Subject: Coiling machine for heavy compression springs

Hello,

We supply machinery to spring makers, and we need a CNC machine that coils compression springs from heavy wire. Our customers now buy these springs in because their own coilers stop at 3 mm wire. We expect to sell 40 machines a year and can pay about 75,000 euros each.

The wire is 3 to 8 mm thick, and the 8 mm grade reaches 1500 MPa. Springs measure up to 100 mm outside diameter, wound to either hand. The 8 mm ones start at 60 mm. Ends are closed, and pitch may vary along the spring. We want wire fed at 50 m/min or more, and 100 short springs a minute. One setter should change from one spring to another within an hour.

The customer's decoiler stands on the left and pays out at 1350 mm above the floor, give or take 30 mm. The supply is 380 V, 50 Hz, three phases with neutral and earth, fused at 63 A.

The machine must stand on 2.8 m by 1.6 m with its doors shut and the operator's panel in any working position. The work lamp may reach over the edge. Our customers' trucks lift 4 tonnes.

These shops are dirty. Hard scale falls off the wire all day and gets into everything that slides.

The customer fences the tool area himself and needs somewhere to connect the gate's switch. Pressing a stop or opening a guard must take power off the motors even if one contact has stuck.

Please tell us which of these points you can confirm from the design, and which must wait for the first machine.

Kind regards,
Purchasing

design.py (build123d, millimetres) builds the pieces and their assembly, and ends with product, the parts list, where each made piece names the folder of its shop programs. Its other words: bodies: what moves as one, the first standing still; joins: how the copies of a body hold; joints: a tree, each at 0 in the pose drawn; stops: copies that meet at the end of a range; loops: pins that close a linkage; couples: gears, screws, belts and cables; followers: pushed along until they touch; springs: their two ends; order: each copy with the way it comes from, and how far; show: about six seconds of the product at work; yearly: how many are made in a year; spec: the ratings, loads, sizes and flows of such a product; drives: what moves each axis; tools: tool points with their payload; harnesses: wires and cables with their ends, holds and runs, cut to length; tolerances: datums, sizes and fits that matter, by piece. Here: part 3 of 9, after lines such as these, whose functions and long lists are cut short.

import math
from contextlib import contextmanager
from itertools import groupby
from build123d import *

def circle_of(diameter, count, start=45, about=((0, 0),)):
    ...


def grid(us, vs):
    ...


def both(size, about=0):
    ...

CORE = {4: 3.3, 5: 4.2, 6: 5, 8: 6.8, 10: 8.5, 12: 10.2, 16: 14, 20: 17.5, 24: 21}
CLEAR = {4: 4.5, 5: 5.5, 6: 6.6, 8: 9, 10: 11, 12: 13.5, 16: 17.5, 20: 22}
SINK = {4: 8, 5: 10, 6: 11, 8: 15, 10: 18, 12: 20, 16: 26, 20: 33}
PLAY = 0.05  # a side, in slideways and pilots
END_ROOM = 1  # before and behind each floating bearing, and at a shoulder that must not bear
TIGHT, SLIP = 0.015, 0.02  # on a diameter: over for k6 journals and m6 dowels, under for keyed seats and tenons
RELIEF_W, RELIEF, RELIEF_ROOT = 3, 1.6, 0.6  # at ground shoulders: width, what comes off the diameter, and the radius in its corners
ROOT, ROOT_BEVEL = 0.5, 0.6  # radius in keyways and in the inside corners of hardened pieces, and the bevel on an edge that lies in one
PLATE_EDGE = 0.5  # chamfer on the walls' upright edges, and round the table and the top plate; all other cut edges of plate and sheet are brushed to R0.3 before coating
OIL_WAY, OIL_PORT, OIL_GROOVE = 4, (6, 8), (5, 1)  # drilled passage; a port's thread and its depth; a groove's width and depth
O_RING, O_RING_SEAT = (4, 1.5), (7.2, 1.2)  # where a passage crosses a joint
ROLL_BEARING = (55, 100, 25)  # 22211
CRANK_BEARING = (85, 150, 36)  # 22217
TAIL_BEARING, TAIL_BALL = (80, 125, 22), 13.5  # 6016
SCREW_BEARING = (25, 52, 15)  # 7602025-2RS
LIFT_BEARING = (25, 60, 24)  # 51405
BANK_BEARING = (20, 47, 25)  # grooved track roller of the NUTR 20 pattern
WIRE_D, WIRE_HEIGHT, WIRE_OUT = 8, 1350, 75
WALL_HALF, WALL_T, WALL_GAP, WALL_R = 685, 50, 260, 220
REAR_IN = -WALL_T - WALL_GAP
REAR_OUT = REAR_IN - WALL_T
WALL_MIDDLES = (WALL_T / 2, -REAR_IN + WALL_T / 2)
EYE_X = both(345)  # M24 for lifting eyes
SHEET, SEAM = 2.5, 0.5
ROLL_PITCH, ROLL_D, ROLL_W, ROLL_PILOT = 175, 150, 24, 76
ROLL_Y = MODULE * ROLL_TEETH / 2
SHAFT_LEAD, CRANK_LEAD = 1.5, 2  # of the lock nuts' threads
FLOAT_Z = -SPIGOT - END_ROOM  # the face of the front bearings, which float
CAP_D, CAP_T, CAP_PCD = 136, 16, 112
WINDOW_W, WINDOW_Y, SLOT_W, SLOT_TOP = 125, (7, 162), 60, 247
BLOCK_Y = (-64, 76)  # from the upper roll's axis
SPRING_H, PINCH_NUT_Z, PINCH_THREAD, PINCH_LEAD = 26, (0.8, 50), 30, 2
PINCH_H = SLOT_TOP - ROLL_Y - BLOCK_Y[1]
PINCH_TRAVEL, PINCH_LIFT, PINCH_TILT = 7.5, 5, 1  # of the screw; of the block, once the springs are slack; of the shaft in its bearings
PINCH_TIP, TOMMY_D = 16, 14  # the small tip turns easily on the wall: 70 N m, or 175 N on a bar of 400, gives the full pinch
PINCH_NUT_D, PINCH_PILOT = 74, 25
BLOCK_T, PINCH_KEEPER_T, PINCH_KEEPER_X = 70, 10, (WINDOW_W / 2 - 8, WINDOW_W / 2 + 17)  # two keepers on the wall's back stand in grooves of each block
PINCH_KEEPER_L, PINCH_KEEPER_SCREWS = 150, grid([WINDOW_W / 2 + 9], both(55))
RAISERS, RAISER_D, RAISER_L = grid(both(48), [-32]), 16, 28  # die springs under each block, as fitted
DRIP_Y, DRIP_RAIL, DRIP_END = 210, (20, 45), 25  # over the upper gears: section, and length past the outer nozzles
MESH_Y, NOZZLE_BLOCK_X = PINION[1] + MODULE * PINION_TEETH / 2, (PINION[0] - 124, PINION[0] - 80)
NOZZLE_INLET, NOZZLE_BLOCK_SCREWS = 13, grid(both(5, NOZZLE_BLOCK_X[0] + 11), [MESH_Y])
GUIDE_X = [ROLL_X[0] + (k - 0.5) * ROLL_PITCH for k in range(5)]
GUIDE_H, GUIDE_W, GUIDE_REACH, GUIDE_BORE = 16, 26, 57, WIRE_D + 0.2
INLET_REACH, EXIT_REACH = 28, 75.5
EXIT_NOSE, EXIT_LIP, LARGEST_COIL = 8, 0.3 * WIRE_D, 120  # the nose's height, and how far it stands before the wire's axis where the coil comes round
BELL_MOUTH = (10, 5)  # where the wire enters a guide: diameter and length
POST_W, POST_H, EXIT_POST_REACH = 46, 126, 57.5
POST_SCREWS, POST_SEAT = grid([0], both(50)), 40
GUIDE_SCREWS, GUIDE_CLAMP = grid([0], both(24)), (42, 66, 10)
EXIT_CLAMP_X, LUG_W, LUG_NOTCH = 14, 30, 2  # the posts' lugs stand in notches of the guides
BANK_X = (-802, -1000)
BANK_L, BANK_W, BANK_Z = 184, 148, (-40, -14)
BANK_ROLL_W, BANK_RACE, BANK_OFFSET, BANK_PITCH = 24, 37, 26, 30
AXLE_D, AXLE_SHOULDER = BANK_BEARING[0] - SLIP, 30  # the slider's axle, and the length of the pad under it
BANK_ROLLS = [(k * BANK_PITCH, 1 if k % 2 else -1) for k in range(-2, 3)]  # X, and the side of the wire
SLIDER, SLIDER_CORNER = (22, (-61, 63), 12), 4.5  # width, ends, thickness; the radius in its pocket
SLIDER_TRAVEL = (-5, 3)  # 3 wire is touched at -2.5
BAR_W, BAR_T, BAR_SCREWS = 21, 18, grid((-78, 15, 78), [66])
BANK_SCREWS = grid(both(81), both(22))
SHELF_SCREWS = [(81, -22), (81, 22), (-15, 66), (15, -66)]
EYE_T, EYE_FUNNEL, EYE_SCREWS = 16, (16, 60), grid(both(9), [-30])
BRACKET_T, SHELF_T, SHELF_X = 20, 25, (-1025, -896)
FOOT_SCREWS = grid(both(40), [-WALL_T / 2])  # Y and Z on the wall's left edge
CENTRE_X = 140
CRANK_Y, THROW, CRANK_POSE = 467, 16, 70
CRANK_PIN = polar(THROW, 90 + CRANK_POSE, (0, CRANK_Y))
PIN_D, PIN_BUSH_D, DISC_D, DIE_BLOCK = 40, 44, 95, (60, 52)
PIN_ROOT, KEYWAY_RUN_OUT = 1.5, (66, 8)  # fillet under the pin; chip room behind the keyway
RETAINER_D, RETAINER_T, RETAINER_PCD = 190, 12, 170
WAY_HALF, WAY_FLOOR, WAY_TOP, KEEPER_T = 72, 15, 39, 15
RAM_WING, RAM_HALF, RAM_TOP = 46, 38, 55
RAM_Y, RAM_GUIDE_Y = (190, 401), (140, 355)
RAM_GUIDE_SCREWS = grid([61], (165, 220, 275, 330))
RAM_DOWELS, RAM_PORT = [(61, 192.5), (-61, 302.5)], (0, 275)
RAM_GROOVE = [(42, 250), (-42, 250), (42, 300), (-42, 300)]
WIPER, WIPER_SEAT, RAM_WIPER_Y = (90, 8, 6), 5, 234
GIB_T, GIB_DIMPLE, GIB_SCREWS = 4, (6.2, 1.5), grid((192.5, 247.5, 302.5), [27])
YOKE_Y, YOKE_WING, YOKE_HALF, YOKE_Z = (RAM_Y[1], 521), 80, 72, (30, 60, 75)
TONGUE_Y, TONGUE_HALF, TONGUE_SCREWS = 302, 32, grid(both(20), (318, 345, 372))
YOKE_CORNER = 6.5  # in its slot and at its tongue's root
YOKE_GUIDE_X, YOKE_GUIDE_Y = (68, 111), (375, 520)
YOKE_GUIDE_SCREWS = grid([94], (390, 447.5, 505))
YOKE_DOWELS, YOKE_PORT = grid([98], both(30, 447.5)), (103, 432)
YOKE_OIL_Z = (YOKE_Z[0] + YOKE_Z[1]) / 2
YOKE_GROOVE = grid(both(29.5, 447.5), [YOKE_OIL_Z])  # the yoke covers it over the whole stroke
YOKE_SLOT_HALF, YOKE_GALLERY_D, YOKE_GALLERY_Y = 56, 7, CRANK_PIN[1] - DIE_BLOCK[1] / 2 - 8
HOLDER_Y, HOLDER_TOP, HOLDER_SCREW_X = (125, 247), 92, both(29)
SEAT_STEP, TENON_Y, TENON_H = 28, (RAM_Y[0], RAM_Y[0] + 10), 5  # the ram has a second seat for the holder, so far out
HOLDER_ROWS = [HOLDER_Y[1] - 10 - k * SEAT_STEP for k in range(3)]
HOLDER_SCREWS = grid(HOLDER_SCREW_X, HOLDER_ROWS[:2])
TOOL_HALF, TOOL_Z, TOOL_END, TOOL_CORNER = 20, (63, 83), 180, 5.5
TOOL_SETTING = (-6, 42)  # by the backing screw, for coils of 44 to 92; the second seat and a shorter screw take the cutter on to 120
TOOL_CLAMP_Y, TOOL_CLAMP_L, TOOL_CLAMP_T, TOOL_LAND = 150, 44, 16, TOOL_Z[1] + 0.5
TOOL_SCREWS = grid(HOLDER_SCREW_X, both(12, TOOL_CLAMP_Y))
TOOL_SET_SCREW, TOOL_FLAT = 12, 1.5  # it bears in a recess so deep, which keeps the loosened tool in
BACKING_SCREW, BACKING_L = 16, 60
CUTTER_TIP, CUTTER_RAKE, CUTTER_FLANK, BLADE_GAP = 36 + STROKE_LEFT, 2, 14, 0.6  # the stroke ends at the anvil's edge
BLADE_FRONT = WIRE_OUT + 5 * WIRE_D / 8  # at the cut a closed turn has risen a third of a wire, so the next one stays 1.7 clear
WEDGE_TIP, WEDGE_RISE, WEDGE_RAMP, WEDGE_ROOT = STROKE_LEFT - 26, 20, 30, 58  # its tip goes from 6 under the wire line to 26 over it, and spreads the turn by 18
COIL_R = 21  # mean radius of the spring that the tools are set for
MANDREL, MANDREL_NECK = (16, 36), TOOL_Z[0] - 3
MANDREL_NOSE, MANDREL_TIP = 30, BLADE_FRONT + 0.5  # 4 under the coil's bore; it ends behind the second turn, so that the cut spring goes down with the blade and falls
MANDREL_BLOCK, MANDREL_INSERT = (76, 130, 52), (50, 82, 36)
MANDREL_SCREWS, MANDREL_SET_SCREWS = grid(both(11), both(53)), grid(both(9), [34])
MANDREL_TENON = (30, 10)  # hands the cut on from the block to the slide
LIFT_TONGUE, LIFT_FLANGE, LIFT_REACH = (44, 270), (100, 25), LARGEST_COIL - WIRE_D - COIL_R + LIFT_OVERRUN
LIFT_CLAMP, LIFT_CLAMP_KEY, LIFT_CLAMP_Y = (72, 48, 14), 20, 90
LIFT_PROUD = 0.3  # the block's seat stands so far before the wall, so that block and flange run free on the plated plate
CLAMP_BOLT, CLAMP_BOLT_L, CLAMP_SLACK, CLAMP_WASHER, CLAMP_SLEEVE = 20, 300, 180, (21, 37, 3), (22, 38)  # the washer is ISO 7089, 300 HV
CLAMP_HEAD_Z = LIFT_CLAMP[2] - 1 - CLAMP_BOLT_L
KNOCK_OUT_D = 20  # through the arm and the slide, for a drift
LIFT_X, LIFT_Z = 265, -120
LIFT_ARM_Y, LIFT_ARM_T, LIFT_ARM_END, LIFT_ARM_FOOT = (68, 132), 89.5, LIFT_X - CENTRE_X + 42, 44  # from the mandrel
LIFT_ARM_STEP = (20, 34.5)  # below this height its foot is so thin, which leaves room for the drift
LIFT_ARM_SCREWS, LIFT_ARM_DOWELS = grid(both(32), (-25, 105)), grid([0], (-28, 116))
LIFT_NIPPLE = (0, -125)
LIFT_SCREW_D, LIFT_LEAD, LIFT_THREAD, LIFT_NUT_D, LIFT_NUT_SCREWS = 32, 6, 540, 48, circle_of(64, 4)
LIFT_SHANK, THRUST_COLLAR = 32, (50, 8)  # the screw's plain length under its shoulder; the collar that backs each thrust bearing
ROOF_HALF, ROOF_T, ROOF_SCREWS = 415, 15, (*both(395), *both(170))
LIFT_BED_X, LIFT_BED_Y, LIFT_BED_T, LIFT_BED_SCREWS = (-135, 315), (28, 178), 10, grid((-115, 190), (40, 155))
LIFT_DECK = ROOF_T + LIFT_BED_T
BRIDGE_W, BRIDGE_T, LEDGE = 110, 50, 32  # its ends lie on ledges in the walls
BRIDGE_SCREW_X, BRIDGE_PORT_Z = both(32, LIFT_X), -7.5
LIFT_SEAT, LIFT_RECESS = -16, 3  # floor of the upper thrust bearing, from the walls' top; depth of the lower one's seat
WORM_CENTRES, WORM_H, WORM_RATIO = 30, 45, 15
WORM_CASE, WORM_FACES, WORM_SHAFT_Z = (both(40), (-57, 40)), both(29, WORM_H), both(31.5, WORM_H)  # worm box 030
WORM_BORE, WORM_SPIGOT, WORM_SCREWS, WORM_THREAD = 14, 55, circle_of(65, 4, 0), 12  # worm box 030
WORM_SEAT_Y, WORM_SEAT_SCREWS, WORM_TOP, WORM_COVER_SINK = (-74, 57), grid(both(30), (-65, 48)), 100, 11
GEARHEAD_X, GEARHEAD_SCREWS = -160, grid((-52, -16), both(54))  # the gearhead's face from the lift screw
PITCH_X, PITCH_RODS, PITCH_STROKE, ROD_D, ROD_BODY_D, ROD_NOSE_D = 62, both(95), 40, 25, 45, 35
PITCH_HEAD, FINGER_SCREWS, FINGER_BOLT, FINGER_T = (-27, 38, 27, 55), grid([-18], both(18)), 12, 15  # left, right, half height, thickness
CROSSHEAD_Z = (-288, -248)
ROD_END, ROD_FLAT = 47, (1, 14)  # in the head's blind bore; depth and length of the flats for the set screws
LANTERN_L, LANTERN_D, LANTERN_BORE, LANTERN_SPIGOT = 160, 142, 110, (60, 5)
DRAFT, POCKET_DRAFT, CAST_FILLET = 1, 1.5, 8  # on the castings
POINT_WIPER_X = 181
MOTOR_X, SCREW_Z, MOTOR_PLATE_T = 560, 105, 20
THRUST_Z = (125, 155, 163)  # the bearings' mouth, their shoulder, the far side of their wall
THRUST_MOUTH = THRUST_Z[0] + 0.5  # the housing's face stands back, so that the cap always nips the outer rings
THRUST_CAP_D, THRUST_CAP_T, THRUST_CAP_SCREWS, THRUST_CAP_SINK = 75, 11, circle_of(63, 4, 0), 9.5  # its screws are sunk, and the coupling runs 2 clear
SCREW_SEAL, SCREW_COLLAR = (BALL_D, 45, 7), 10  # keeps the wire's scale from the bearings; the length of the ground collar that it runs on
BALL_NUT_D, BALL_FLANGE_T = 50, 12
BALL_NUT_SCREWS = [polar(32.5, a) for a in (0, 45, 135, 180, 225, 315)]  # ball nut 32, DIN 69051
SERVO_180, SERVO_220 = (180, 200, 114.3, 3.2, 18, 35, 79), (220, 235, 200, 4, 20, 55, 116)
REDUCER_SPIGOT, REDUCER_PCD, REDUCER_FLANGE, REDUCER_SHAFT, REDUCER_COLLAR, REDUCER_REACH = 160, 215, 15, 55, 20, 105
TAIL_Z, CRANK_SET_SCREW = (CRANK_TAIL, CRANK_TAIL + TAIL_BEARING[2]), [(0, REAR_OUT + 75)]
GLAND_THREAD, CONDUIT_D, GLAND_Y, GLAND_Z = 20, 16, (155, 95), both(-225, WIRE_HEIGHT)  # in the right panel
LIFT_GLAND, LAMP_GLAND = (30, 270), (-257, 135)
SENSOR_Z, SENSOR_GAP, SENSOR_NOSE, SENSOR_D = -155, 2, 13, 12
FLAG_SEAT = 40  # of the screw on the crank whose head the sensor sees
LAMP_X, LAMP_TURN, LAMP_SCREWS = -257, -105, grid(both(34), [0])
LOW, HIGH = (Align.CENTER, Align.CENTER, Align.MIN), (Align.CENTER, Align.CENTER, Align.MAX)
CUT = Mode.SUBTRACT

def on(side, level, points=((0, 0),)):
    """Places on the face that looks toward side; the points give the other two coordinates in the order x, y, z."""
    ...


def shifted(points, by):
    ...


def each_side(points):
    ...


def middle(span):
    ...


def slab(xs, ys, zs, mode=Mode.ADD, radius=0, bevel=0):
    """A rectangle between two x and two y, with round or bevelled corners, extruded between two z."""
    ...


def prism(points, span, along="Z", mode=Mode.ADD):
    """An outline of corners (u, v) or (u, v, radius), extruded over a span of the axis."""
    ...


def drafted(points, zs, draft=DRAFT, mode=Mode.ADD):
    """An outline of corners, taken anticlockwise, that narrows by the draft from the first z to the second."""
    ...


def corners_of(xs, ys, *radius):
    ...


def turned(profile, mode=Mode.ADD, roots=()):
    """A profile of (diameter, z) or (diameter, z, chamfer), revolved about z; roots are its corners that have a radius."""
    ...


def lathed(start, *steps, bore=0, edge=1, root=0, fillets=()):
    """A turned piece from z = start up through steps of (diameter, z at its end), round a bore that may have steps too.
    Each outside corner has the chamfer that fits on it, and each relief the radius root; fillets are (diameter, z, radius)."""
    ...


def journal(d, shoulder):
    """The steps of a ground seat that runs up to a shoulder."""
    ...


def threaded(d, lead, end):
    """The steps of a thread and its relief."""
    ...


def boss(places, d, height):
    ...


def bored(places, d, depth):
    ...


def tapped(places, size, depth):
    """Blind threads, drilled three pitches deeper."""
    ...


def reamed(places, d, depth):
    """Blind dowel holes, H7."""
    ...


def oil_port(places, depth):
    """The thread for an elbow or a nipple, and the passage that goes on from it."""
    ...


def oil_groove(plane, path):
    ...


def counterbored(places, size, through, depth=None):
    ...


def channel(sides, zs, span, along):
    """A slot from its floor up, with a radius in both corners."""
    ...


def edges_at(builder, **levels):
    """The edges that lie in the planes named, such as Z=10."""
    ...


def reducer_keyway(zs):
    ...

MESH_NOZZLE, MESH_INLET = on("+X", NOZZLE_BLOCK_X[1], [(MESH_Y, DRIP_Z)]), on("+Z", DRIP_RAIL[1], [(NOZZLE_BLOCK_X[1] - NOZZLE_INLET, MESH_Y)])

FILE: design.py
def make_nozzle_block():
    """Holds the pinion's nozzle"""
    with BuildPart() as block:
        slab(NOZZLE_BLOCK_X, both(DRIP_RAIL[0] / 2, MESH_Y), (0, DRIP_RAIL[1]))
        oil_port(MESH_NOZZLE, NOZZLE_INLET)
        tapped(MESH_INLET, OIL_PORT[0], OIL_PORT[1] - 1)
        bored(on("+Z", DRIP_RAIL[1], NOZZLE_BLOCK_SCREWS), CLEAR[5], DRIP_RAIL[1])
    return block.part


def make_pinch_block():
    with BuildPart() as block:
        slab(both(WINDOW_W / 2 - PLAY), BLOCK_Y, (-BLOCK_T, 0), bevel=4)
        for side in both(1):
            slab((side * (PINCH_KEEPER_X[0] - SEAM), side * WINDOW_W), BLOCK_Y, (-WALL_T - PINCH_KEEPER_T - PLAY, PLAY - WALL_T), CUT)
        bored(on("+Z", 0), ROLL_BEARING[1] - 8, BLOCK_T)
        bored(on("+Z", 0), ROLL_BEARING[1], ROLL_BEARING[2] + END_ROOM - FLOAT_Z)  # H7; this bearing floats
        tapped(on("+Z", 0, circle_of(CAP_PCD, 4)), 6, 14)
        bored(on("+Y", BLOCK_Y[1], [(0, -WALL_T / 2)]), PINCH_PILOT, 14)  # pilots the pinch screw
        bored(on("-Y", BLOCK_Y[0], RAISERS), RAISER_D, RAISER_L - (ROLL_Y + BLOCK_Y[0] - WINDOW_Y[0]))
    return block.part


def make_pinch_keeper():
    with BuildPart() as strip:
        slab(PINCH_KEEPER_X, both(PINCH_KEEPER_L / 2), (0, PINCH_KEEPER_T), bevel=1)
        counterbored(on("+Z", PINCH_KEEPER_T, PINCH_KEEPER_SCREWS), 6, PINCH_KEEPER_T)
    return strip.part


def make_pinch_nut():
    """It rides on the disc springs, and its flats slide in the wall's slot."""
    with BuildPart() as nut:
        lathed(PINCH_NUT_Z[0], (PINCH_NUT_D, PINCH_NUT_Z[1]), bore=[(50.6, SPRING_H), (PINCH_THREAD, PINCH_NUT_Z[1])], edge=0.5)
        slab(both(SLOT_W / 2 - 0.2), both(SLOT_W), PINCH_NUT_Z, Mode.INTERSECT)
    return nut.part


PINCH_THREAD_Z = (SPRING_H + PINCH_TRAVEL + SEAM, PINCH_NUT_Z[1] + PINCH_TRAVEL)


def make_pinch_screw():
    with BuildPart() as screw:
        lathed(-6, (PINCH_PILOT - 2 * PLAY, PINCH_THREAD_Z[0]), *threaded(PINCH_THREAD, PINCH_LEAD, PINCH_THREAD_Z[1]),
               (SLOT_W - 4, PINCH_H - 17), (SLOT_W - 14, PINCH_H - 11), (SLOT_W - 4, PINCH_H - 3), (PINCH_TIP, PINCH_H))
        bored([Rot(0, 0, 60 * k + 30) * on("+X", SLOT_W / 2, [(0, PINCH_H - 27)])[0] for k in range(6)], TOMMY_D, 15)  # for the tommy bar
    return screw.part


# ---------------------------------------------------------------- wire guides and straightener
GUIDE_BACK, GUIDE_FRONT = both(GUIDE_W / 2, WIRE_OUT)
EXIT_OUTLINE = [(-GUIDE_REACH, 0), (EXIT_REACH, 0), (EXIT_REACH, EXIT_NOSE), (EXIT_REACH / 2, GUIDE_H), (-GUIDE_REACH, GUIDE_H)]
EXIT_RELIEF = (CENTRE_X - GUIDE_X[-1], (LARGEST_COIL - WIRE_D) / 2)


def guide_post(right, clamp_x, rolls):
    slab((-POST_W / 2, right), both(POST_H / 2), (0, GUIDE_BACK))
    bored(on("+Z", GUIDE_BACK, grid(rolls, both(ROLL_Y))), CAP_D + 4, GUIDE_BACK)
    for side in both(1):
        slab(both(LUG_W / 2, clamp_x), (side * (GUIDE_H - LUG_NOTCH), side * GUIDE_CLAMP[1] / 2), (GUIDE_BACK, GUIDE_FRONT - 1), bevel=1)
    counterbored(on("+Z", GUIDE_BACK, POST_SCREWS), 12, GUIDE_BACK, GUIDE_BACK - POST_SEAT)
    tapped(on("+Z", GUIDE_FRONT - 1, shifted(GUIDE_SCREWS, (clamp_x, 0))), 8, 16)


def make_guide_post():
    with BuildPart() as post:
        guide_post(POST_W / 2, 0, both(ROLL_PITCH / 2))
    return post.part


def make_exit_post():
    with BuildPart() as post:
        guide_post(EXIT_POST_REACH, EXIT_CLAMP_X, [-ROLL_PITCH / 2])
        x, y = EXIT_CLAMP_X + GUIDE_CLAMP[0] / 2, GUIDE_CLAMP[1] / 2
        room = [(-POST_W, y), (x, y), (x, GUIDE_H, 10.5), (POST_H, GUIDE_H), (POST_H, POST_H), (-POST_W, POST_H)]  # for the pitch finger, on either rod
        for side in both(1):
            prism([(u, side * v, *radius) for u, v, *radius in room][::side], (PITCH_HEAD[3] - 1, GUIDE_BACK), mode=CUT)
    return post.part


def guide_half(outline, rolls, clamp_x=0, front=0):
    """front: the side on which it is cut away for the first turn of the largest coil."""
    with BuildPart() as guide:
        prism(outline, both(GUIDE_W / 2))
        channel(both(LUG_W / 2 + PLAY, clamp_x), (GUIDE_H - LUG_NOTCH - SLIP, GUIDE_H), both(GUIDE_W / 2), "Z")
        bored(on("+Z", GUIDE_W / 2, grid(rolls, [ROLL_Y])), ROLL_D + 3, GUIDE_W)
        bored(on("+X", ROLL_PITCH / 2), GUIDE_BORE, ROLL_PITCH)
        with Locations(*on("+X", outline[0][0])):
            Cone(BELL_MOUTH[0] / 2, GUIDE_BORE / 2, BELL_MOUTH[1], align=LOW, mode=CUT)
        if front:
            bored(on("+Z" if front > 0 else "-Z", front * GUIDE_W / 2, [EXIT_RELIEF]), LARGEST_COIL + 2, GUIDE_W / 2 - EXIT_LIP)
    return guide.part


def make_inlet_guide():
    return guide_half([(-INLET_REACH, 0), (GUIDE_REACH, 0), (GUIDE_REACH, GUIDE_H), (-INLET_REACH, GUIDE_H)], [ROLL_PITCH / 2])


def make_middle_guide():
    return guide_half([(-GUIDE_REACH, 0), (GUIDE_REACH, 0), (GUIDE_REACH, GUIDE_H), (-GUIDE_REACH, GUIDE_H)], both(ROLL_PITCH / 2))


def make_exit_guide():
    return guide_half(EXIT_OUTLINE, [-ROLL_PITCH / 2], EXIT_CLAMP_X, 1)


def make_lower_exit_guide():
    return guide_half(EXIT_OUTLINE, [-ROLL_PITCH / 2], EXIT_CLAMP_X, -1)


def make_guide_clamp():
    with BuildPart() as clamp:
        slab(both(GUIDE_CLAMP[0] / 2), both(GUIDE_CLAMP[1] / 2), (0, GUIDE_CLAMP[2]), bevel=4)
        bored(on("+Z", GUIDE_CLAMP[2], GUIDE_SCREWS), CLEAR[8], GUIDE_CLAMP[2])
    return clamp.part


SLIDER_Z, AXLE_Z = (BANK_Z[1] - SLIDER[2], BANK_Z[1]), (-BANK_BEARING[2] / 2, BANK_BEARING[2] / 2 - 0.5)


def make_straightener_body():
    with BuildPart() as body:
        slab(both(BANK_L / 2), both(BANK_W / 2), BANK_Z)
        for x, side in BANK_ROLLS:
            slab(both(SLIDER[0] / 2, x), both(SLIDER[1][1] + SLIDER_TRAVEL[1]), SLIDER_Z, CUT, radius=SLIDER_CORNER)
            bored(on("+Y" if side > 0 else "-Y", side * BANK_W / 2, [(x, middle(SLIDER_Z))]), 8, 20)
        tapped(on("+Z", BANK_Z[1], BAR_SCREWS + [(-x, -y) for x, y in BAR_SCREWS]), 6, 12)
        tapped(on("-Z", BANK_Z[0], BANK_SCREWS), 8, 17)
        tapped(on("-Z", BANK_Z[0], SHELF_SCREWS[2:]), 8, 12)
        tapped(on("-X", -BANK_L / 2, EYE_SCREWS), 6, 11)
    return body.part


def make_straightener_bar():
    with BuildPart() as bar:
        slab(both(BANK_L / 2), (BANK_W / 2 - BAR_W, BANK_W / 2), (0, BAR_T), bevel=1)
        counterbored(on("+Z", BAR_T, BAR_SCREWS), 6, BAR_T)
    return bar.part


def make_straightener_slider(axle=AXLE_D):
    top = SLIDER_Z[1] - 2 * PLAY  # runs free under the bars
    with BuildPart() as slider:
        slab(both(SLIDER[0] / 2 - PLAY), SLIDER[1], (SLIDER_Z[0], top), bevel=SLIDER_CORNER)
        slab(both(SLIDER[0] / 2 - PLAY), both(AXLE_SHOULDER / 2, BANK_OFFSET), (top, AXLE_Z[0]))
        boss(on("+Z", AXLE_Z[0], [(0, BANK_OFFSET)]), axle, AXLE_Z[1] - AXLE_Z[0])
        chamfer(edges_at(slider, Z=AXLE_Z[1]), 0.3)
        tapped(on("+Z", AXLE_Z[1], [(0, BANK_OFFSET)]), 10, 19)
    return slider.part


def make_inlet_eye():
    with BuildPart() as eye:
        prism([(-22, BANK_Z[0]), (22, BANK_Z[0]), (22, 16, 8), (-22, 16, 8)], (-EYE_T, 0), "X")
        with Locations(*on("-X", -EYE_T)):
            CounterSinkHole(WIRE_D / 2 + 0.5, EYE_FUNNEL[0] / 2, EYE_T, EYE_FUNNEL[1])
        bored(on("-X", -EYE_T, EYE_SCREWS), CLEAR[6], EYE_T)
    return eye.part


BRACKET_Y = (BANK_Z[0] - SHELF_T - 12, 60)
BRACKET_FACE = WIRE_OUT + BANK_Z[0]


def make_straightener_foot():
    with BuildPart() as foot:
        slab((-BRACKET_T, 0), BRACKET_Y, (2 - WALL_T, BRACKET_FACE))
        bored(on("-X", -BRACKET_T, FOOT_SCREWS), CLEAR[12], BRACKET_T)
    return foot.part


def make_straightener_arm():
    """About the middle of the upright bank."""
    root, step, shelf = -WALL_HALF - BRACKET_T - BANK_X[0], SHELF_X[1] - BANK_X[0], BANK_Z[0] - SHELF_T
    with BuildPart() as arm:
        prism([(root, BRACKET_Y[0]), (root, BRACKET_Y[1]), (step, BRACKET_Y[1]), (step, shelf), (step - 60, shelf), (step - 60, BRACKET_Y[0])], (-BRACKET_T, 0))
        bored(on("+Z", 0, BANK_SCREWS), CLEAR[8], BRACKET_T)
    return arm.part


def make_straightener_shelf():
    with BuildPart() as shelf:
        slab([x - BANK_X[1] for x in SHELF_X], both(BANK_W / 2 + 4), (-SHELF_T, 0), radius=4)
        bored(on("+Z", 0, SHELF_SCREWS), CLEAR[8], SHELF_T)
    return shelf.part


# ---------------------------------------------------------------- vertical slides
KEEPER_TOP = WAY_TOP + KEEPER_T
CRANK_NUT_H, CRANK_D, CRANK_FACE, PIN_END = 18, CRANK_BEARING[0] - 3, YOKE_Z[0] - 2, YOKE_Z[2] - 1
KEYWAY_END = REAR_OUT + REDUCER_REACH - 4
CRANK_BORE_END = KEYWAY_END + KEYWAY_RUN_OUT[1] + 3


def make_crank():
    with BuildPart() as crank:
        lathed(TAIL_Z[0], *journal(TAIL_BEARING[0] + TIGHT, TAIL_Z[1]), (CRANK_D, -WALL_T - CRANK_NUT_H - 2), *threaded(CRANK_BEARING[0], CRANK_LEAD, 1 - WALL_T),
               *journal(CRANK_BEARING[0] + TIGHT, CRANK_BEARING[2] - WALL_T), (DISC_D, CRANK_FACE),
               bore=[(REDUCER_SHAFT, CRANK_BORE_END), (0, CRANK_FACE)], edge=0.5, root=RELIEF_ROOT)
        boss(on("+Z", CRANK_FACE, [(THROW, 0)]), PIN_D - PLAY, PIN_END - CRANK_FACE)
        fillet(crank.edges().filter_by_position(Axis.Z, CRANK_FACE, CRANK_FACE).sort_by(SortBy.RADIUS)[0], PIN_ROOT)
        chamfer(crank.edges().sort_by(Axis.Z)[-1], 1.5)
        bored(on("-Z", KEYWAY_END), *KEYWAY_RUN_OUT)
        reducer_keyway((TAIL_Z[0], KEYWAY_END))
        bored(on("+X", CRANK_D / 2, CRANK_SET_SCREW), 8, CRANK_D / 2)
        bored(on("+Y", -FLAG_SEAT, [(0, SENSOR_Z)]), SINK[8], CRANK_D)
        tapped(on("-Y", -FLAG_SEAT, [(0, SENSOR_Z)]), 8, 22)
    return crank.part


def make_crank_retainer():
    with BuildPart() as ring:
        lathed(-RETAINER_T, (RETAINER_D, 0), bore=CRANK_BEARING[1] - 12)
        bored(on("+Z", 0, circle_of(RETAINER_PCD, 4)), CLEAR[8], RETAINER_T)
    return ring.part


LIP_SEAT = YOKE_Z[0] + 4

YOKE_PLUG, YOKE_PLUG_SIZE = on("+Y", YOKE_Y[1], [(0, YOKE_OIL_Z)]), 8
DIE_Z, DIE_FLANK, DIE_LIP = (CRANK_FACE + 2 * PLAY, PIN_END - 1), (DIE_BLOCK[1] - PLAY) / 2, LIP_SEAT - 2 * PLAY


def pin_oil_hole():
    """Leads the yoke's oil to the crank pin, round the bush, and on to the other flank"""
    bored(on("+Y", DIE_BLOCK[1] / 2, [(0, YOKE_OIL_Z)]), OIL_GROOVE[0], DIE_BLOCK[1])


def make_die_block(bore=PIN_BUSH_D):
    with BuildPart() as block:
        prism(tee_section(DIE_BLOCK[1] / 2 + 4, DIE_FLANK, DIE_Z[0], DIE_LIP, DIE_Z[1]), both(DIE_BLOCK[0] / 2), "X")  # lips behind the yoke
        slab(both(DIE_BLOCK[0] / 2), both(DIE_BLOCK[1] / 2 + 4), DIE_Z, Mode.INTERSECT, bevel=10)
        bored(on("+Z", DIE_Z[1]), bore, DIE_Z[1])  # H7
        pin_oil_hole()
        for flank in both(DIE_FLANK):
            oil_groove(Plane.XZ.offset(flank), grid(both(THROW), [YOKE_OIL_Z]))  # always over the yoke's oil hole
    return block.part


def make_pin_bush():
    with BuildPart() as bush:
        lathed(YOKE_Z[0], (PIN_BUSH_D + 0.07, DIE_Z[1]), bore=PIN_D, edge=0.5)  # t7 outside; its bore is sized after pressing
        turned(corners_of((PIN_BUSH_D - 1.4, DISC_D), both(OIL_WAY, YOKE_OIL_Z)), CUT)
        pin_oil_hole()
    return bush.part


def tee_section(wing, half, floor, shoulder, top):
    return [(-wing, floor), (wing, floor), (wing, shoulder), (half, shoulder, ROOT), (half, top), (-half, top), (-half, shoulder, ROOT), (-wing, shoulder)]


def make_yoke():
    with BuildPart() as yoke:
        prism(tee_section(YOKE_WING - PLAY, YOKE_HALF - 0.5, YOKE_Z[0] + PLAY, YOKE_Z[1] - PLAY, YOKE_Z[2]), YOKE_Y, "Y")
        tongue = [(TONGUE_HALF, TONGUE_Y), (TONGUE_HALF, YOKE_Y[0], YOKE_CORNER), (YOKE_HALF - 1, YOKE_Y[0]), (YOKE_HALF - 1, CRANK_Y)]
        prism(tongue + [(-x, *rest) for x, *rest in tongue[::-1]], (RAM_TOP, YOKE_Z[2]))
        slab(both(YOKE_SLOT_HALF), both(DIE_BLOCK[1] / 2, CRANK_PIN[1]), (0, YOKE_Z[2]), CUT, radius=YOKE_CORNER)
        slab(both(YOKE_SLOT_HALF + 2), both(DIE_BLOCK[1] / 2 + 5, CRANK_PIN[1]), (0, LIP_SEAT), CUT, radius=YOKE_CORNER)
        seat = yoke.faces().filter_by(Plane.XY).filter_by_position(Axis.Z, LIP_SEAT - 1, LIP_SEAT + 1)[0]
        chamfer(seat.inner_wires()[0].edges(), ROOT_BEVEL)
        fillet(seat.outer_wire().edges() + edges_at(yoke, Y=YOKE_Y[0], Z=RAM_TOP), ROOT)
        bored(on("+X", YOKE_WING, [(YOKE_GALLERY_Y, YOKE_OIL_Z)]), YOKE_GALLERY_D, 2 * YOKE_WING)  # between the guides' grooves
        bored(YOKE_PLUG, CORE[YOKE_PLUG_SIZE], YOKE_Y[1] - YOKE_GALLERY_Y)  # from there to the die block
        bored(YOKE_PLUG, YOKE_PLUG_SIZE, 12)
        counterbored(on("+Z", YOKE_Z[2], TONGUE_SCREWS), 8, YOKE_Z[2] - RAM_TOP)
    return yoke.part


def make_yoke_guide():
    with BuildPart() as guide:
        inner, outer = YOKE_GUIDE_X
        prism([(inner, 0), (outer, 0), (outer, YOKE_Z[1]), (YOKE_WING, YOKE_Z[1]), (YOKE_WING, YOKE_Z[0]), (inner, YOKE_Z[0])], YOKE_GUIDE_Y, "Y")
        bored(on("+Z", YOKE_Z[1], YOKE_GUIDE_SCREWS), CLEAR[10], YOKE_Z[1])
        reamed(on("-Z", 0, YOKE_DOWELS), 8, 12)
        bored(on("-Z", 0, [YOKE_PORT]), *O_RING_SEAT)
        bored(on("-Z", 0, [YOKE_PORT]), OIL_WAY, YOKE_OIL_Z + 2)
        oil_groove(Plane.YZ.offset(YOKE_WING), YOKE_GROOVE)
        bored(on("-X", YOKE_WING, [(YOKE_PORT[1], YOKE_OIL_Z)]), OIL_WAY - 1, YOKE_PORT[0] - YOKE_WING)
    return guide.part


def keeper(xs, ys, screws, size):
    with BuildPart() as strip:
        slab(xs, ys, (0, KEEPER_T), bevel=1)
        counterbored(on("+Z", KEEPER_T, screws), size, KEEPER_T)
    return strip.part


def make_yoke_keeper():
    return keeper((YOKE_HALF, YOKE_GUIDE_X[1]), YOKE_GUIDE_Y, YOKE_GUIDE_SCREWS, 10)


def make_ram_keeper():
    return keeper((RAM_HALF + 0.5, WAY_HALF), RAM_GUIDE_Y, RAM_GUIDE_SCREWS, 10)


RAM_WIPER, POINT_WIPER = Pos(0, RAM_WIPER_Y, WAY_FLOOR - WIPER_SEAT), Pos(POINT_WIPER_X, 0, WAY_FLOOR - WIPER_SEAT) * Rot(0, 0, 90)


def wiper_strip(place, mode):
    with BuildSketch(Plane(place)) as strip:
        SlotOverall(*WIPER[:2])
    extrude(strip.sketch, WIPER[2], mode=mode)


def make_way_wiper():
    with BuildPart() as felt:
        wiper_strip(Location(), Mode.ADD)
    return felt.part


def make_ram_guide():
    with BuildPart() as guide:
        slab(both(WAY_HALF), RAM_GUIDE_Y, (0, WAY_TOP), bevel=1)
        slab(both(RAM_WING + GIB_T), RAM_GUIDE_Y, (WAY_FLOOR, WAY_TOP), CUT)
        slab(both(RAM_HALF + 6), (0, LIFT_REACH + LIFT_CLAMP_Y + LIFT_CLAMP[1] / 2 + 4), (0, WAY_FLOOR), CUT, radius=8)  # room for the mandrel block and its clamp
        bored(on("+Z", WAY_TOP, each_side(RAM_GUIDE_SCREWS)), CLEAR[10], WAY_TOP)
        bored(on("+X", WAY_HALF, GIB_SCREWS), 6, 2 * WAY_HALF)
        reamed(on("-Z", 0, RAM_DOWELS), 10, 14)
        bored(on("-Z", 0, [RAM_PORT]), *O_RING_SEAT)
        bored(on("-Z", 0, [RAM_PORT]), OIL_WAY, WAY_FLOOR)
        oil_groove(Plane.XY.offset(WAY_FLOOR), RAM_GROOVE)
        wiper_strip(RAM_WIPER, CUT)
    return guide.part


def make_ram_gib():
    """Ground to fit, it lies on the guide's wall with its whole back; the screws in its dimples keep it in place"""
    with BuildPart() as gib:
        slab((RAM_WING, RAM_WING + GIB_T), RAM_GUIDE_Y, (WAY_FLOOR, WAY_TOP - 2 * PLAY))
        bored(on("+X", RAM_WING + GIB_T, GIB_SCREWS), *GIB_DIMPLE)
    return gib.part


RAM_SECTION = tee_section(RAM_WING - PLAY, RAM_HALF, WAY_FLOOR + PLAY, WAY_TOP - PLAY, RAM_TOP)


def make_ram():
    with BuildPart() as ram:
        prism(RAM_SECTION, RAM_Y, "Y")
        for seat in (0, SEAT_STEP):
            channel([y + seat for y in TENON_Y], (RAM_TOP - TENON_H - ROOT, RAM_TOP), both(RAM_WING), "X")
        slab(both(RAM_WING), both(1, RAM_Y[0]), (RAM_TOP - TENON_H - ROOT, RAM_TOP), CUT)
        chamfer(edges_at(ram, Y=RAM_Y[1], Z=RAM_TOP), ROOT_BEVEL)
        tapped(on("+Z", RAM_TOP, TONGUE_SCREWS + HOLDER_SCREWS), 8, 19)
    return ram.part


def make_tool_holder():
    (nose, tail), pocket_end = HOLDER_Y, TOOL_END + TOOL_SETTING[1]
    with BuildPart() as holder:
        prism([(nose, RAM_TOP), (tail, RAM_TOP), (tail, HOLDER_TOP), (pocket_end, HOLDER_TOP), (pocket_end, TOOL_LAND), (nose, TOOL_LAND)], both(RAM_HALF), "X")
        slab(both(RAM_HALF), (TENON_Y[0] + SLIP, TENON_Y[1]), (RAM_TOP - TENON_H, RAM_TOP))  # the tenon takes the cut
        slab(both(TOOL_HALF), (0, pocket_end), (TOOL_Z[0], TOOL_LAND), CUT, radius=TOOL_CORNER)
        counterbored(on("+Z", HOLDER_TOP, grid(HOLDER_SCREW_X, HOLDER_ROWS)), 8, HOLDER_TOP - RAM_TOP, HOLDER_TOP - TOOL_LAND)
        bored(on("+Z", TOOL_LAND, TOOL_SCREWS), 8, TOOL_LAND - RAM_TOP)
        bored(on("+Y", tail, [(0, middle(TOOL_Z))]), BACKING_SCREW, tail - pocket_end)
    return holder.part


def make_tool_clamp():
    with BuildPart() as clamp:
        slab(both(RAM_HALF), both(TOOL_CLAMP_L / 2, TOOL_CLAMP_Y), (0, TOOL_CLAMP_T), bevel=2)
        counterbored(on("+Z", TOOL_CLAMP_T, TOOL_SCREWS), 8, TOOL_CLAMP_T)
        bored(on("+Z", TOOL_CLAMP_T, [(0, TOOL_CLAMP_Y)]), TOOL_SET_SCREW, TOOL_CLAMP_T)
    return clamp.part


SHANK_HALF, BLADE_X, BUTT_BEVEL = TOOL_HALF - PLAY / 2, MANDREL[0] / 2 + BLADE_GAP, TOOL_CORNER + 0.5
BUTT = [(SHANK_HALF, TOOL_END - BUTT_BEVEL), (SHANK_HALF - BUTT_BEVEL, TOOL_END), (BUTT_BEVEL - SHANK_HALF, TOOL_END), (-SHANK_HALF, TOOL_END - BUTT_BEVEL)]
CUTTER_OUTLINE = [(-SHANK_HALF, CUTTER_TIP + CUTTER_RAKE), (-BLADE_X, CUTTER_TIP), (-BLADE_X, CUTTER_TIP + CUTTER_FLANK, 6), (SHANK_HALF, CUTTER_TIP + 40), *BUTT]
CUTTER_RELIEF = [(CUTTER_TIP - 2, BLADE_FRONT), (CUTTER_TIP + CUTTER_FLANK, BLADE_FRONT, 6), (CUTTER_TIP + CUTTER_FLANK + 10, TOOL_Z[1] + 2), (CUTTER_TIP - 2, TOOL_Z[1] + 2)]


def tool_recess():
    ends = [TOOL_CLAMP_Y - end - half for end, half in zip(TOOL_SETTING, both(TOOL_SET_SCREW / 2))]
    slab(both(TOOL_SET_SCREW / 2 + 1), ends, (TOOL_Z[1] - TOOL_FLAT, TOOL_Z[1]), CUT, radius=TOOL_CORNER)


def make_cutter():
    """Its bevelled edge passes the mandrel's flat"""
    with BuildPart() as cutter:
        prism(CUTTER_OUTLINE, TOOL_Z)
        prism(CUTTER_RELIEF, both(TOOL_HALF), "X", CUT)
        tool_recess()
    return cutter.part


WEDGE_BACK, WEDGE_HEEL = WIRE_OUT + WIRE_D / 2 + 1, HOLDER_Y[0] - TOOL_SETTING[1]
WEDGE_UNDERSIDE = [(WEDGE_TIP, WEDGE_BACK), (WEDGE_ROOT - 10, WEDGE_BACK, 6), (WEDGE_ROOT + 15, TOOL_Z[0])]
WEDGE_SLOPE = [(WEDGE_HEEL, TOOL_Z[1], 6), *grid((WEDGE_ROOT + 7, WEDGE_TIP + WEDGE_RAMP), [WEDGE_BACK + WEDGE_RISE]), (WEDGE_TIP, WEDGE_BACK + 1)]
WEDGE_OUTLINE = [(-SHANK_HALF, WEDGE_HEEL + 5), (BLADE_X, WEDGE_ROOT, 10), (BLADE_X, WEDGE_TIP), (SHANK_HALF, WEDGE_TIP), *BUTT]


def make_pitch_wedge():
    """Its blade comes up between the exit guide and the mandrel, before the running wire, and its slope pushes the first turn out"""
    with BuildPart() as wedge:
        prism([*WEDGE_UNDERSIDE, *grid([TOOL_END], TOOL_Z), *WEDGE_SLOPE], both(SHANK_HALF), "X")
        prism(WEDGE_OUTLINE, (0, WEDGE_BACK + WEDGE_RISE), mode=Mode.INTERSECT)
        tool_recess()
    return wedge.part


def left_handed(tool):
    """For a coil under the wire, the mirrored cutter goes into the lower slide and the mirrored wedge into the upper one"""
    with BuildPart() as mirrored:
        mirror(tool, Plane.YZ)
    return mirrored.part


def make_left_hand_cutter():
    return left_handed(make_cutter())


def make_left_hand_wedge():
    return left_handed(make_pitch_wedge())


# ---------------------------------------------------------------- mandrel, lift and push pitch
LIFT_BACK = -WALL_T - LIFT_FLANGE[1]


def make_mandrel_slide():
    with BuildPart() as slide:
        slab(both(LIFT_FLANGE[0] / 2), both(LIFT_TONGUE[1] / 2), (LIFT_BACK, -WALL_T), bevel=6)
        slab(both(LIFT_TONGUE[0] / 2 - PLAY), both(LIFT_TONGUE[1] / 2), (LIFT_BACK, LIFT_PROUD), bevel=6)
        bored(on("-Z", LIFT_BACK), KNOCK_OUT_D, LIFT_PROUD - LIFT_BACK)
        counterbored(on("-Z", LIFT_BACK, MANDREL_SCREWS), 10, LIFT_PROUD - LIFT_BACK)
        slab(both(LIFT_TONGUE[0]), both(MANDREL_TENON[0] / 2), (-MANDREL_TENON[1] - 0.5, LIFT_PROUD), CUT)
        for y in both(LIFT_CLAMP_Y):
            slab(both(LIFT_TONGUE[0]), both(LIFT_CLAMP[1] / 2, y), (-LIFT_CLAMP_KEY - 1, LIFT_PROUD), CUT)
            slab(both(LIFT_TONGUE[0]), (y, 2 * y), (-END_ROOM, LIFT_PROUD), CUT)  # the tongue's ends pass under the ram guides
            bored(on("-Z", LIFT_BACK, [(0, y)]), CLEAR[CLAMP_BOLT], -LIFT_BACK)
        bored(on("-Z", LIFT_BACK, LIFT_ARM_SCREWS), 12, LIFT_FLANGE[1])
        bored(on("-Z", LIFT_BACK, LIFT_ARM_DOWELS), 16, 28)  # H7
        oil_port(on("-Z", LIFT_BACK, [LIFT_NIPPLE]), -LIFT_BACK - WALL_T / 2)
        bored(on("+X", LIFT_TONGUE[0] / 2, [(LIFT_NIPPLE[1], -WALL_T / 2)]), 2 * OIL_WAY, LIFT_TONGUE[0])  # grease to both flanks
    return slide.part


def make_slide_clamp():
    """The clamp bolt's nut: its wings bear on the wall's face, and its key stands in the mandrel slide"""
    (w, h, t), key = LIFT_CLAMP, LIFT_TONGUE[0] / 2 - 1
    half = [(key, -LIFT_CLAMP_KEY), (key, 0, ROOT), (w / 2, 0), (w / 2, t)]
    with BuildPart() as clamp:
        prism(half + [(-x, *rest) for x, *rest in half[::-1]], both((h - PLAY) / 2), "Y")
        slab(both(w / 2), both(h / 2), (-LIFT_CLAMP_KEY, t), Mode.INTERSECT, bevel=2)
        bored(on("+Z", t), CLAMP_BOLT, t + LIFT_CLAMP_KEY)
    return clamp.part


def clamp_sleeve(foot):
    """Stands between the clamp bolt's washer and what it presses on"""
    with BuildPart() as sleeve:
        lathed(CLAMP_HEAD_Z + CLAMP_WASHER[2], (CLAMP_SLEEVE[1], foot), bore=CLAMP_SLEEVE[0], edge=0.5)
    return sleeve.part


def make_lower_clamp_sleeve():
    return clamp_sleeve(LIFT_BACK)


def make_upper_clamp_sleeve():
    return clamp_sleeve(LIFT_BACK - LIFT_ARM_T)


INSERT_Z = (MANDREL_BLOCK[2] - MANDREL_INSERT[2], MANDREL_BLOCK[2] + 2)
TENON_HALF = (MANDREL_TENON[0] - PLAY) / 2
INSERT_SIDES, INSERT_CORNER = [both(side / 2 - PLAY) for side in MANDREL_INSERT[:2]], 7


def make_mandrel_block():
    w, h, top = MANDREL_BLOCK
    with BuildPart() as block:
        slab(both(w / 2), both(h / 2), (LIFT_PROUD, top), bevel=2)
        slab(both(LIFT_TONGUE[0] / 2 - 1), both(TENON_HALF), (-MANDREL_TENON[1], LIFT_PROUD), bevel=2)
        slab(both(MANDREL_INSERT[0] / 2), both(MANDREL_INSERT[1] / 2), INSERT_Z, CUT, radius=6.5)
        bored(on("+Z", top), 14, top + MANDREL_TENON[1])
        tapped(on("-Z", LIFT_PROUD, MANDREL_SCREWS), 10, 18)
        bored(on("+X", w / 2, MANDREL_SET_SCREWS), 10, w / 2)
    return block.part


def make_mandrel_insert():
    with BuildPart() as insert:
        slab(*INSERT_SIDES, INSERT_Z, radius=INSERT_CORNER)
        slab(both(MANDREL[0] / 2), both(MANDREL[1] / 2), INSERT_Z, CUT, radius=ROOT)
        bored(on("+X", MANDREL_INSERT[0] / 2, MANDREL_SET_SCREWS), 10.2, MANDREL_INSERT[0] / 2)
    return insert.part


def make_mandrel():
    """Only the nose's crest touches the coil; its left flat is the anvil"""
    half_w, half_h, neck = MANDREL[0] / 2, MANDREL[1] / 2 - SLIP, MANDREL_NECK
    with BuildPart() as mandrel:
        slab(both(half_h), both(half_h), (INSERT_Z[0], neck))
        boss(on("+Z", neck, [(0, COIL_R - (WIRE_D + MANDREL_NOSE) / 2)]), MANDREL_NOSE, MANDREL_TIP - neck)
        fillet(edges_at(mandrel, Z=neck).filter_by(GeomType.CIRCLE), ROOT)
        slab((-half_w, half_w - 2 * SLIP), both(half_h), (INSERT_Z[0], MANDREL_TIP), Mode.INTERSECT, bevel=0.5)
    return mandrel.part


LIFT_AXIS = (LIFT_X - CENTRE_X, LIFT_Z)
LIFT_NUT_PAD = (42, 2)  # half length and height of the milled pad that the nut's flange bears on


def make_lift_arm():
    """Dowelled to the slide; the drift, the block's upper screws and the upper clamp bolt pass through it"""
    foot, (low, high), back = LIFT_ARM_FOOT, LIFT_ARM_Y, LIFT_BACK - LIFT_ARM_T
    pad, neck = LIFT_AXIS[0] - LIFT_NUT_PAD[0], low + LIFT_NUT_PAD[1]
    with BuildPart() as arm:
        prism([(-foot, -foot, 4), (foot, -foot, 4), (pad - 12, neck, 8), (pad - 4, neck), (pad, low),
               (LIFT_ARM_END, low), (LIFT_ARM_END, high, 4), (-foot, high, 4)], (back, LIFT_BACK))
        bored(on("-Z", back, LIFT_ARM_SCREWS), CLEAR[12], LIFT_ARM_T)
        slab((-foot, LIFT_ARM_END), (-foot, LIFT_ARM_STEP[0]), (back, LIFT_BACK - LIFT_ARM_STEP[1]), CUT)
        bored(on("-Z", back), KNOCK_OUT_D, LIFT_ARM_T)
        bored(on("-Z", back, [(0, LIFT_CLAMP_Y)]), CLEAR[CLAMP_BOLT], LIFT_ARM_T)
        bored(on("-Z", back, MANDREL_SCREWS[1::2]), SINK[10], LIFT_ARM_T)
        bored(on("-Z", back, LIFT_ARM_DOWELS), 16, LIFT_ARM_T)  # H7, reamed on into the slide with both screwed together
        bored(on("-Y", low, [LIFT_AXIS]), LIFT_NUT_D, high - low)
        bored(on("+Y", high, [LIFT_AXIS]), LIFT_BEARING[1] + 10, 3)  # catches the thrust bearings' oil for the nut
        tapped(on("-Y", low, shifted(LIFT_NUT_SCREWS, LIFT_AXIS)), 8, 18)
    return arm.part


LIFT_AT, BRIDGE_SCREWS = (LIFT_X, -LIFT_Z), grid(BRIDGE_SCREW_X, (WALL_T - LEDGE / 2, LEDGE / 2 - REAR_IN))


def make_top_plate():
    """Spans the walls; z = 0 is their top, as for the bridge and the bed."""
    with BuildPart() as plate:
        sides = both(ROOF_HALF), (0, -REAR_OUT), (0, ROOF_T)
        slab(*sides)
        chamfer(edges_at(plate, Z=ROOF_T), PLATE_EDGE)
        slab(*sides, Mode.INTERSECT, bevel=2)
        counterbored(on("+Z", ROOF_T, grid(ROOF_SCREWS, WALL_MIDDLES)), 10, ROOF_T)
        bored(on("+Z", ROOF_T, grid(EYE_X, WALL_MIDDLES)), 26, ROOF_T)
        bored(on("+Z", ROOF_T, [LIFT_AT]), LIFT_BEARING[1] + 3, ROOF_T)
        bored(on("+Z", ROOF_T, [LIFT_GLAND, LAMP_GLAND]), GLAND_THREAD, ROOF_T)
        bored(on("+Z", ROOF_T, LIFT_BED_SCREWS + shifted(LAMP_SCREWS, (LAMP_X, WALL_MIDDLES[0]))), 6, ROOF_T)
    return plate.part


def make_lift_bridge():
    """Carries the thrust bearings, and hands the cutting force on to both walls"""
    with BuildPart() as bridge:
        slab(both(BRIDGE_W / 2, LIFT_X), (WALL_T - LEDGE + SEAM, LEDGE - REAR_IN - SEAM), (-BRIDGE_T, -SEAM), bevel=6)
        bored(on("+Z", 0, [LIFT_AT]), LIFT_BEARING[1], -LIFT_SEAT)
        bored(on("+Z", 0, [LIFT_AT]), 28, BRIDGE_T)
        bored(on("-Z", -BRIDGE_T, [LIFT_AT]), LIFT_BEARING[1] + 0.5, LIFT_RECESS)
        counterbored(on("+Z", -SEAM, BRIDGE_SCREWS), 12, BRIDGE_T)
        oil_port(on("+X", LIFT_X + BRIDGE_W / 2, [(LIFT_AT[1], BRIDGE_PORT_Z)]), BRIDGE_W / 2)
    return bridge.part


def make_thrust_collar():
    with BuildPart() as collar:
        lathed(0, THRUST_COLLAR, bore=LIFT_BEARING[0] + 2 * PLAY, edge=0.5)
    return collar.part


def make_lift_bed():
    with BuildPart() as bed:
        slab(LIFT_BED_X, LIFT_BED_Y, (ROOF_T, LIFT_DECK), bevel=3)
        counterbored(on("+Z", LIFT_DECK, LIFT_BED_SCREWS), 6, LIFT_BED_T)
        bored(on("+Z", LIFT_DECK, [LIFT_AT]), THRUST_COLLAR[0] + 4, LIFT_BED_T)
        bored(on("+Z", LIFT_DECK, shifted(WORM_SEAT_SCREWS + shifted(GEARHEAD_SCREWS, (GEARHEAD_X, -WORM_CENTRES)), LIFT_AT)), 6, LIFT_BED_T)
    return bed.part


def make_worm_seat():
    """Worm box 030 drive: it takes the gearbox's spigot and brings the worm level with the motor."""
    top = WORM_FACES[0]
    with BuildPart() as seat:
        slab(WORM_CASE[0], WORM_SEAT_Y, (0, top), radius=6)
        bored(on("+Z", top), 44, top)
        bored(on("+Z", top), WORM_SPIGOT, top - WORM_SHAFT_Z[0] + 0.5)  # H8
        counterbored(on("-Z", 0, WORM_SCREWS), 6, top)
        counterbored(on("+Z", top, WORM_SEAT_SCREWS), 6, top)
    return seat.part


def make_worm_cover():
    """Shuts in the end of the turning shaft."""
    with BuildPart() as cover:
        slab(*WORM_CASE, (WORM_FACES[1], WORM_TOP), radius=6)
        bored(on("-Z", WORM_FACES[1]), WORM_SPIGOT + 0.5, 12)
        counterbored(on("+Z", WORM_TOP, WORM_SCREWS), 6, WORM_TOP - WORM_FACES[1], WORM_COVER_SINK)
    return cover.part


ROD_FLATS = ((ROD_D, middle(CROSSHEAD_Z)), (ROD_NOSE_D, PITCH_HEAD[3] / 2))


def make_pitch_rod():
    """The shoulders stop the stroke and take the crosshead's push"""
    collar = -WALL_T - PITCH_STROKE
    with BuildPart() as rod:
        lathed(REAR_OUT - PITCH_STROKE - 2, *journal(ROD_D - 2 * SLIP, CROSSHEAD_Z[1]), (ROD_BODY_D, collar),
               (ROD_NOSE_D - RELIEF, collar + RELIEF_W), (ROD_NOSE_D - 2 * SLIP, ROD_END), edge=0.5, root=RELIEF_ROOT)
        for d, z in ROD_FLATS:
            slab(both(d / 2), (d / 2 - ROD_FLAT[0], d / 2), both(ROD_FLAT[1] / 2, z), CUT)
        tapped(on("+Z", ROD_END), FINGER_BOLT, 25)
    return rod.part


def make_pitch_head():
    left, right, half, thick = PITCH_HEAD
    with BuildPart() as head:
        slab((left, right), both(half), (0, thick), bevel=3)
        bored(on("-Z", 0), ROD_NOSE_D, ROD_END)
        bored(on("+Z", thick), CLEAR[FINGER_BOLT], thick)
        bored(on("+Y", half, [(0, thick / 2)]), 8, 2 * half)
        tapped(on("+Z", thick, FINGER_SCREWS), 8, 17)
    return head.part


def make_pitch_finger():
    """Bolted through the head into the upper rod, it reaches to behind the first turn; for the left hand it is turned over onto the lower rod"""
    left, right, half, _ = PITCH_HEAD
    with BuildPart() as finger:
        prism([(left, half, 5), (left, -half, 5), (19, -58), (42, -81), (62, -81, 3), (62, -65, 3), (54, -60, 10.5), (54, -10), (right, 4, 10.5), (right, half, 5)], (0, FINGER_T))
        bored(on("+Z", FINGER_T, FINGER_SCREWS), CLEAR[8], FINGER_T)
        bored(on("+Z", FINGER_T), CLEAR[FINGER_BOLT], FINGER_T)
    return finger.part


def ball_nut_seat(place, depth):
    """Nut housing 32: the place's z points out of the face that takes the flange."""
    bored([place], BALL_NUT_D, depth)
    tapped([place * p for p in on("+Z", 0, BALL_NUT_SCREWS)], 8, 15)


def make_crosshead():
    with BuildPart() as head:
        half = [(22, -PITCH_RODS[1] - 22), (22, -55), (35, -30), (35, 30), (22, 55), (22, PITCH_RODS[1] + 22)]
        prism([(side * x, side * y, 12) for side in (1, -1) for x, y in half], CROSSHEAD_Z)
        thick = CROSSHEAD_Z[1] - CROSSHEAD_Z[0]
        bored(on("+Z", CROSSHEAD_Z[1], grid([0], PITCH_RODS)), ROD_D, thick)
        ball_nut_seat(on("-Z", CROSSHEAD_Z[0])[0] * Rot(0, 0, 90), thick)
        bored(on("+Y", PITCH_RODS[1] + 22, [(0, middle(CROSSHEAD_Z))]) + on("-Y", PITCH_RODS[0] - 22, [(0, middle(CROSSHEAD_Z))]), 8, 22)
    return head.part


def screw_drive_seats(flange):
    """Servo 180 input and the seat of the paired bearings; the flange's z points from the motor toward the work."""
    face, mouth = [flange * p for p in on("-Z", 0) + on("-Z", THRUST_Z[0])]
    bored([face], SERVO_180[2], MOTOR_PLATE_T + 5)
    tapped([flange * p for p in on("-Z", 0, circle_of(SERVO_180[1], 4))], 12, MOTOR_PLATE_T)
    bored([mouth], SCREW_BEARING[1], THRUST_Z[1] - THRUST_Z[0])
    bored([mouth], SCREW_SEAL[1], THRUST_Z[2] - THRUST_Z[0] + LANTERN_SPIGOT[1])
    tapped([flange * p for p in on("-Z", THRUST_MOUTH, THRUST_CAP_SCREWS)], 5, 12)


def motor_plate(half=SERVO_180[0] / 2):
    """The outline of the servo's flange."""
    corner = [(half, half - 11), (half - 11, half)]
    return [*corner, *[(-v, u) for u, v in corner], *[(-u, -v) for u, v in corner], *[(v, -u) for u, v in corner]]


def lantern_casting(stock=0):
    """A bell on the motor's plate, moulded plate down; stock is what the faces lose on the lathe."""
    with BuildPart() as casting:
        drafted(motor_plate(), (0, MOTOR_PLATE_T), POCKET_DRAFT)
        height = LANTERN_L + stock
        Cone(LANTERN_D / 2, LANTERN_D / 2 - height * math.tan(math.radians(DRAFT)), height, align=LOW)
        fillet(casting.edges().filter_by(GeomType.CIRCLE).filter_by_position(Axis.Z, MOTOR_PLATE_T - 1, MOTOR_PLATE_T + 1), CAST_FILLET)
    return casting.part
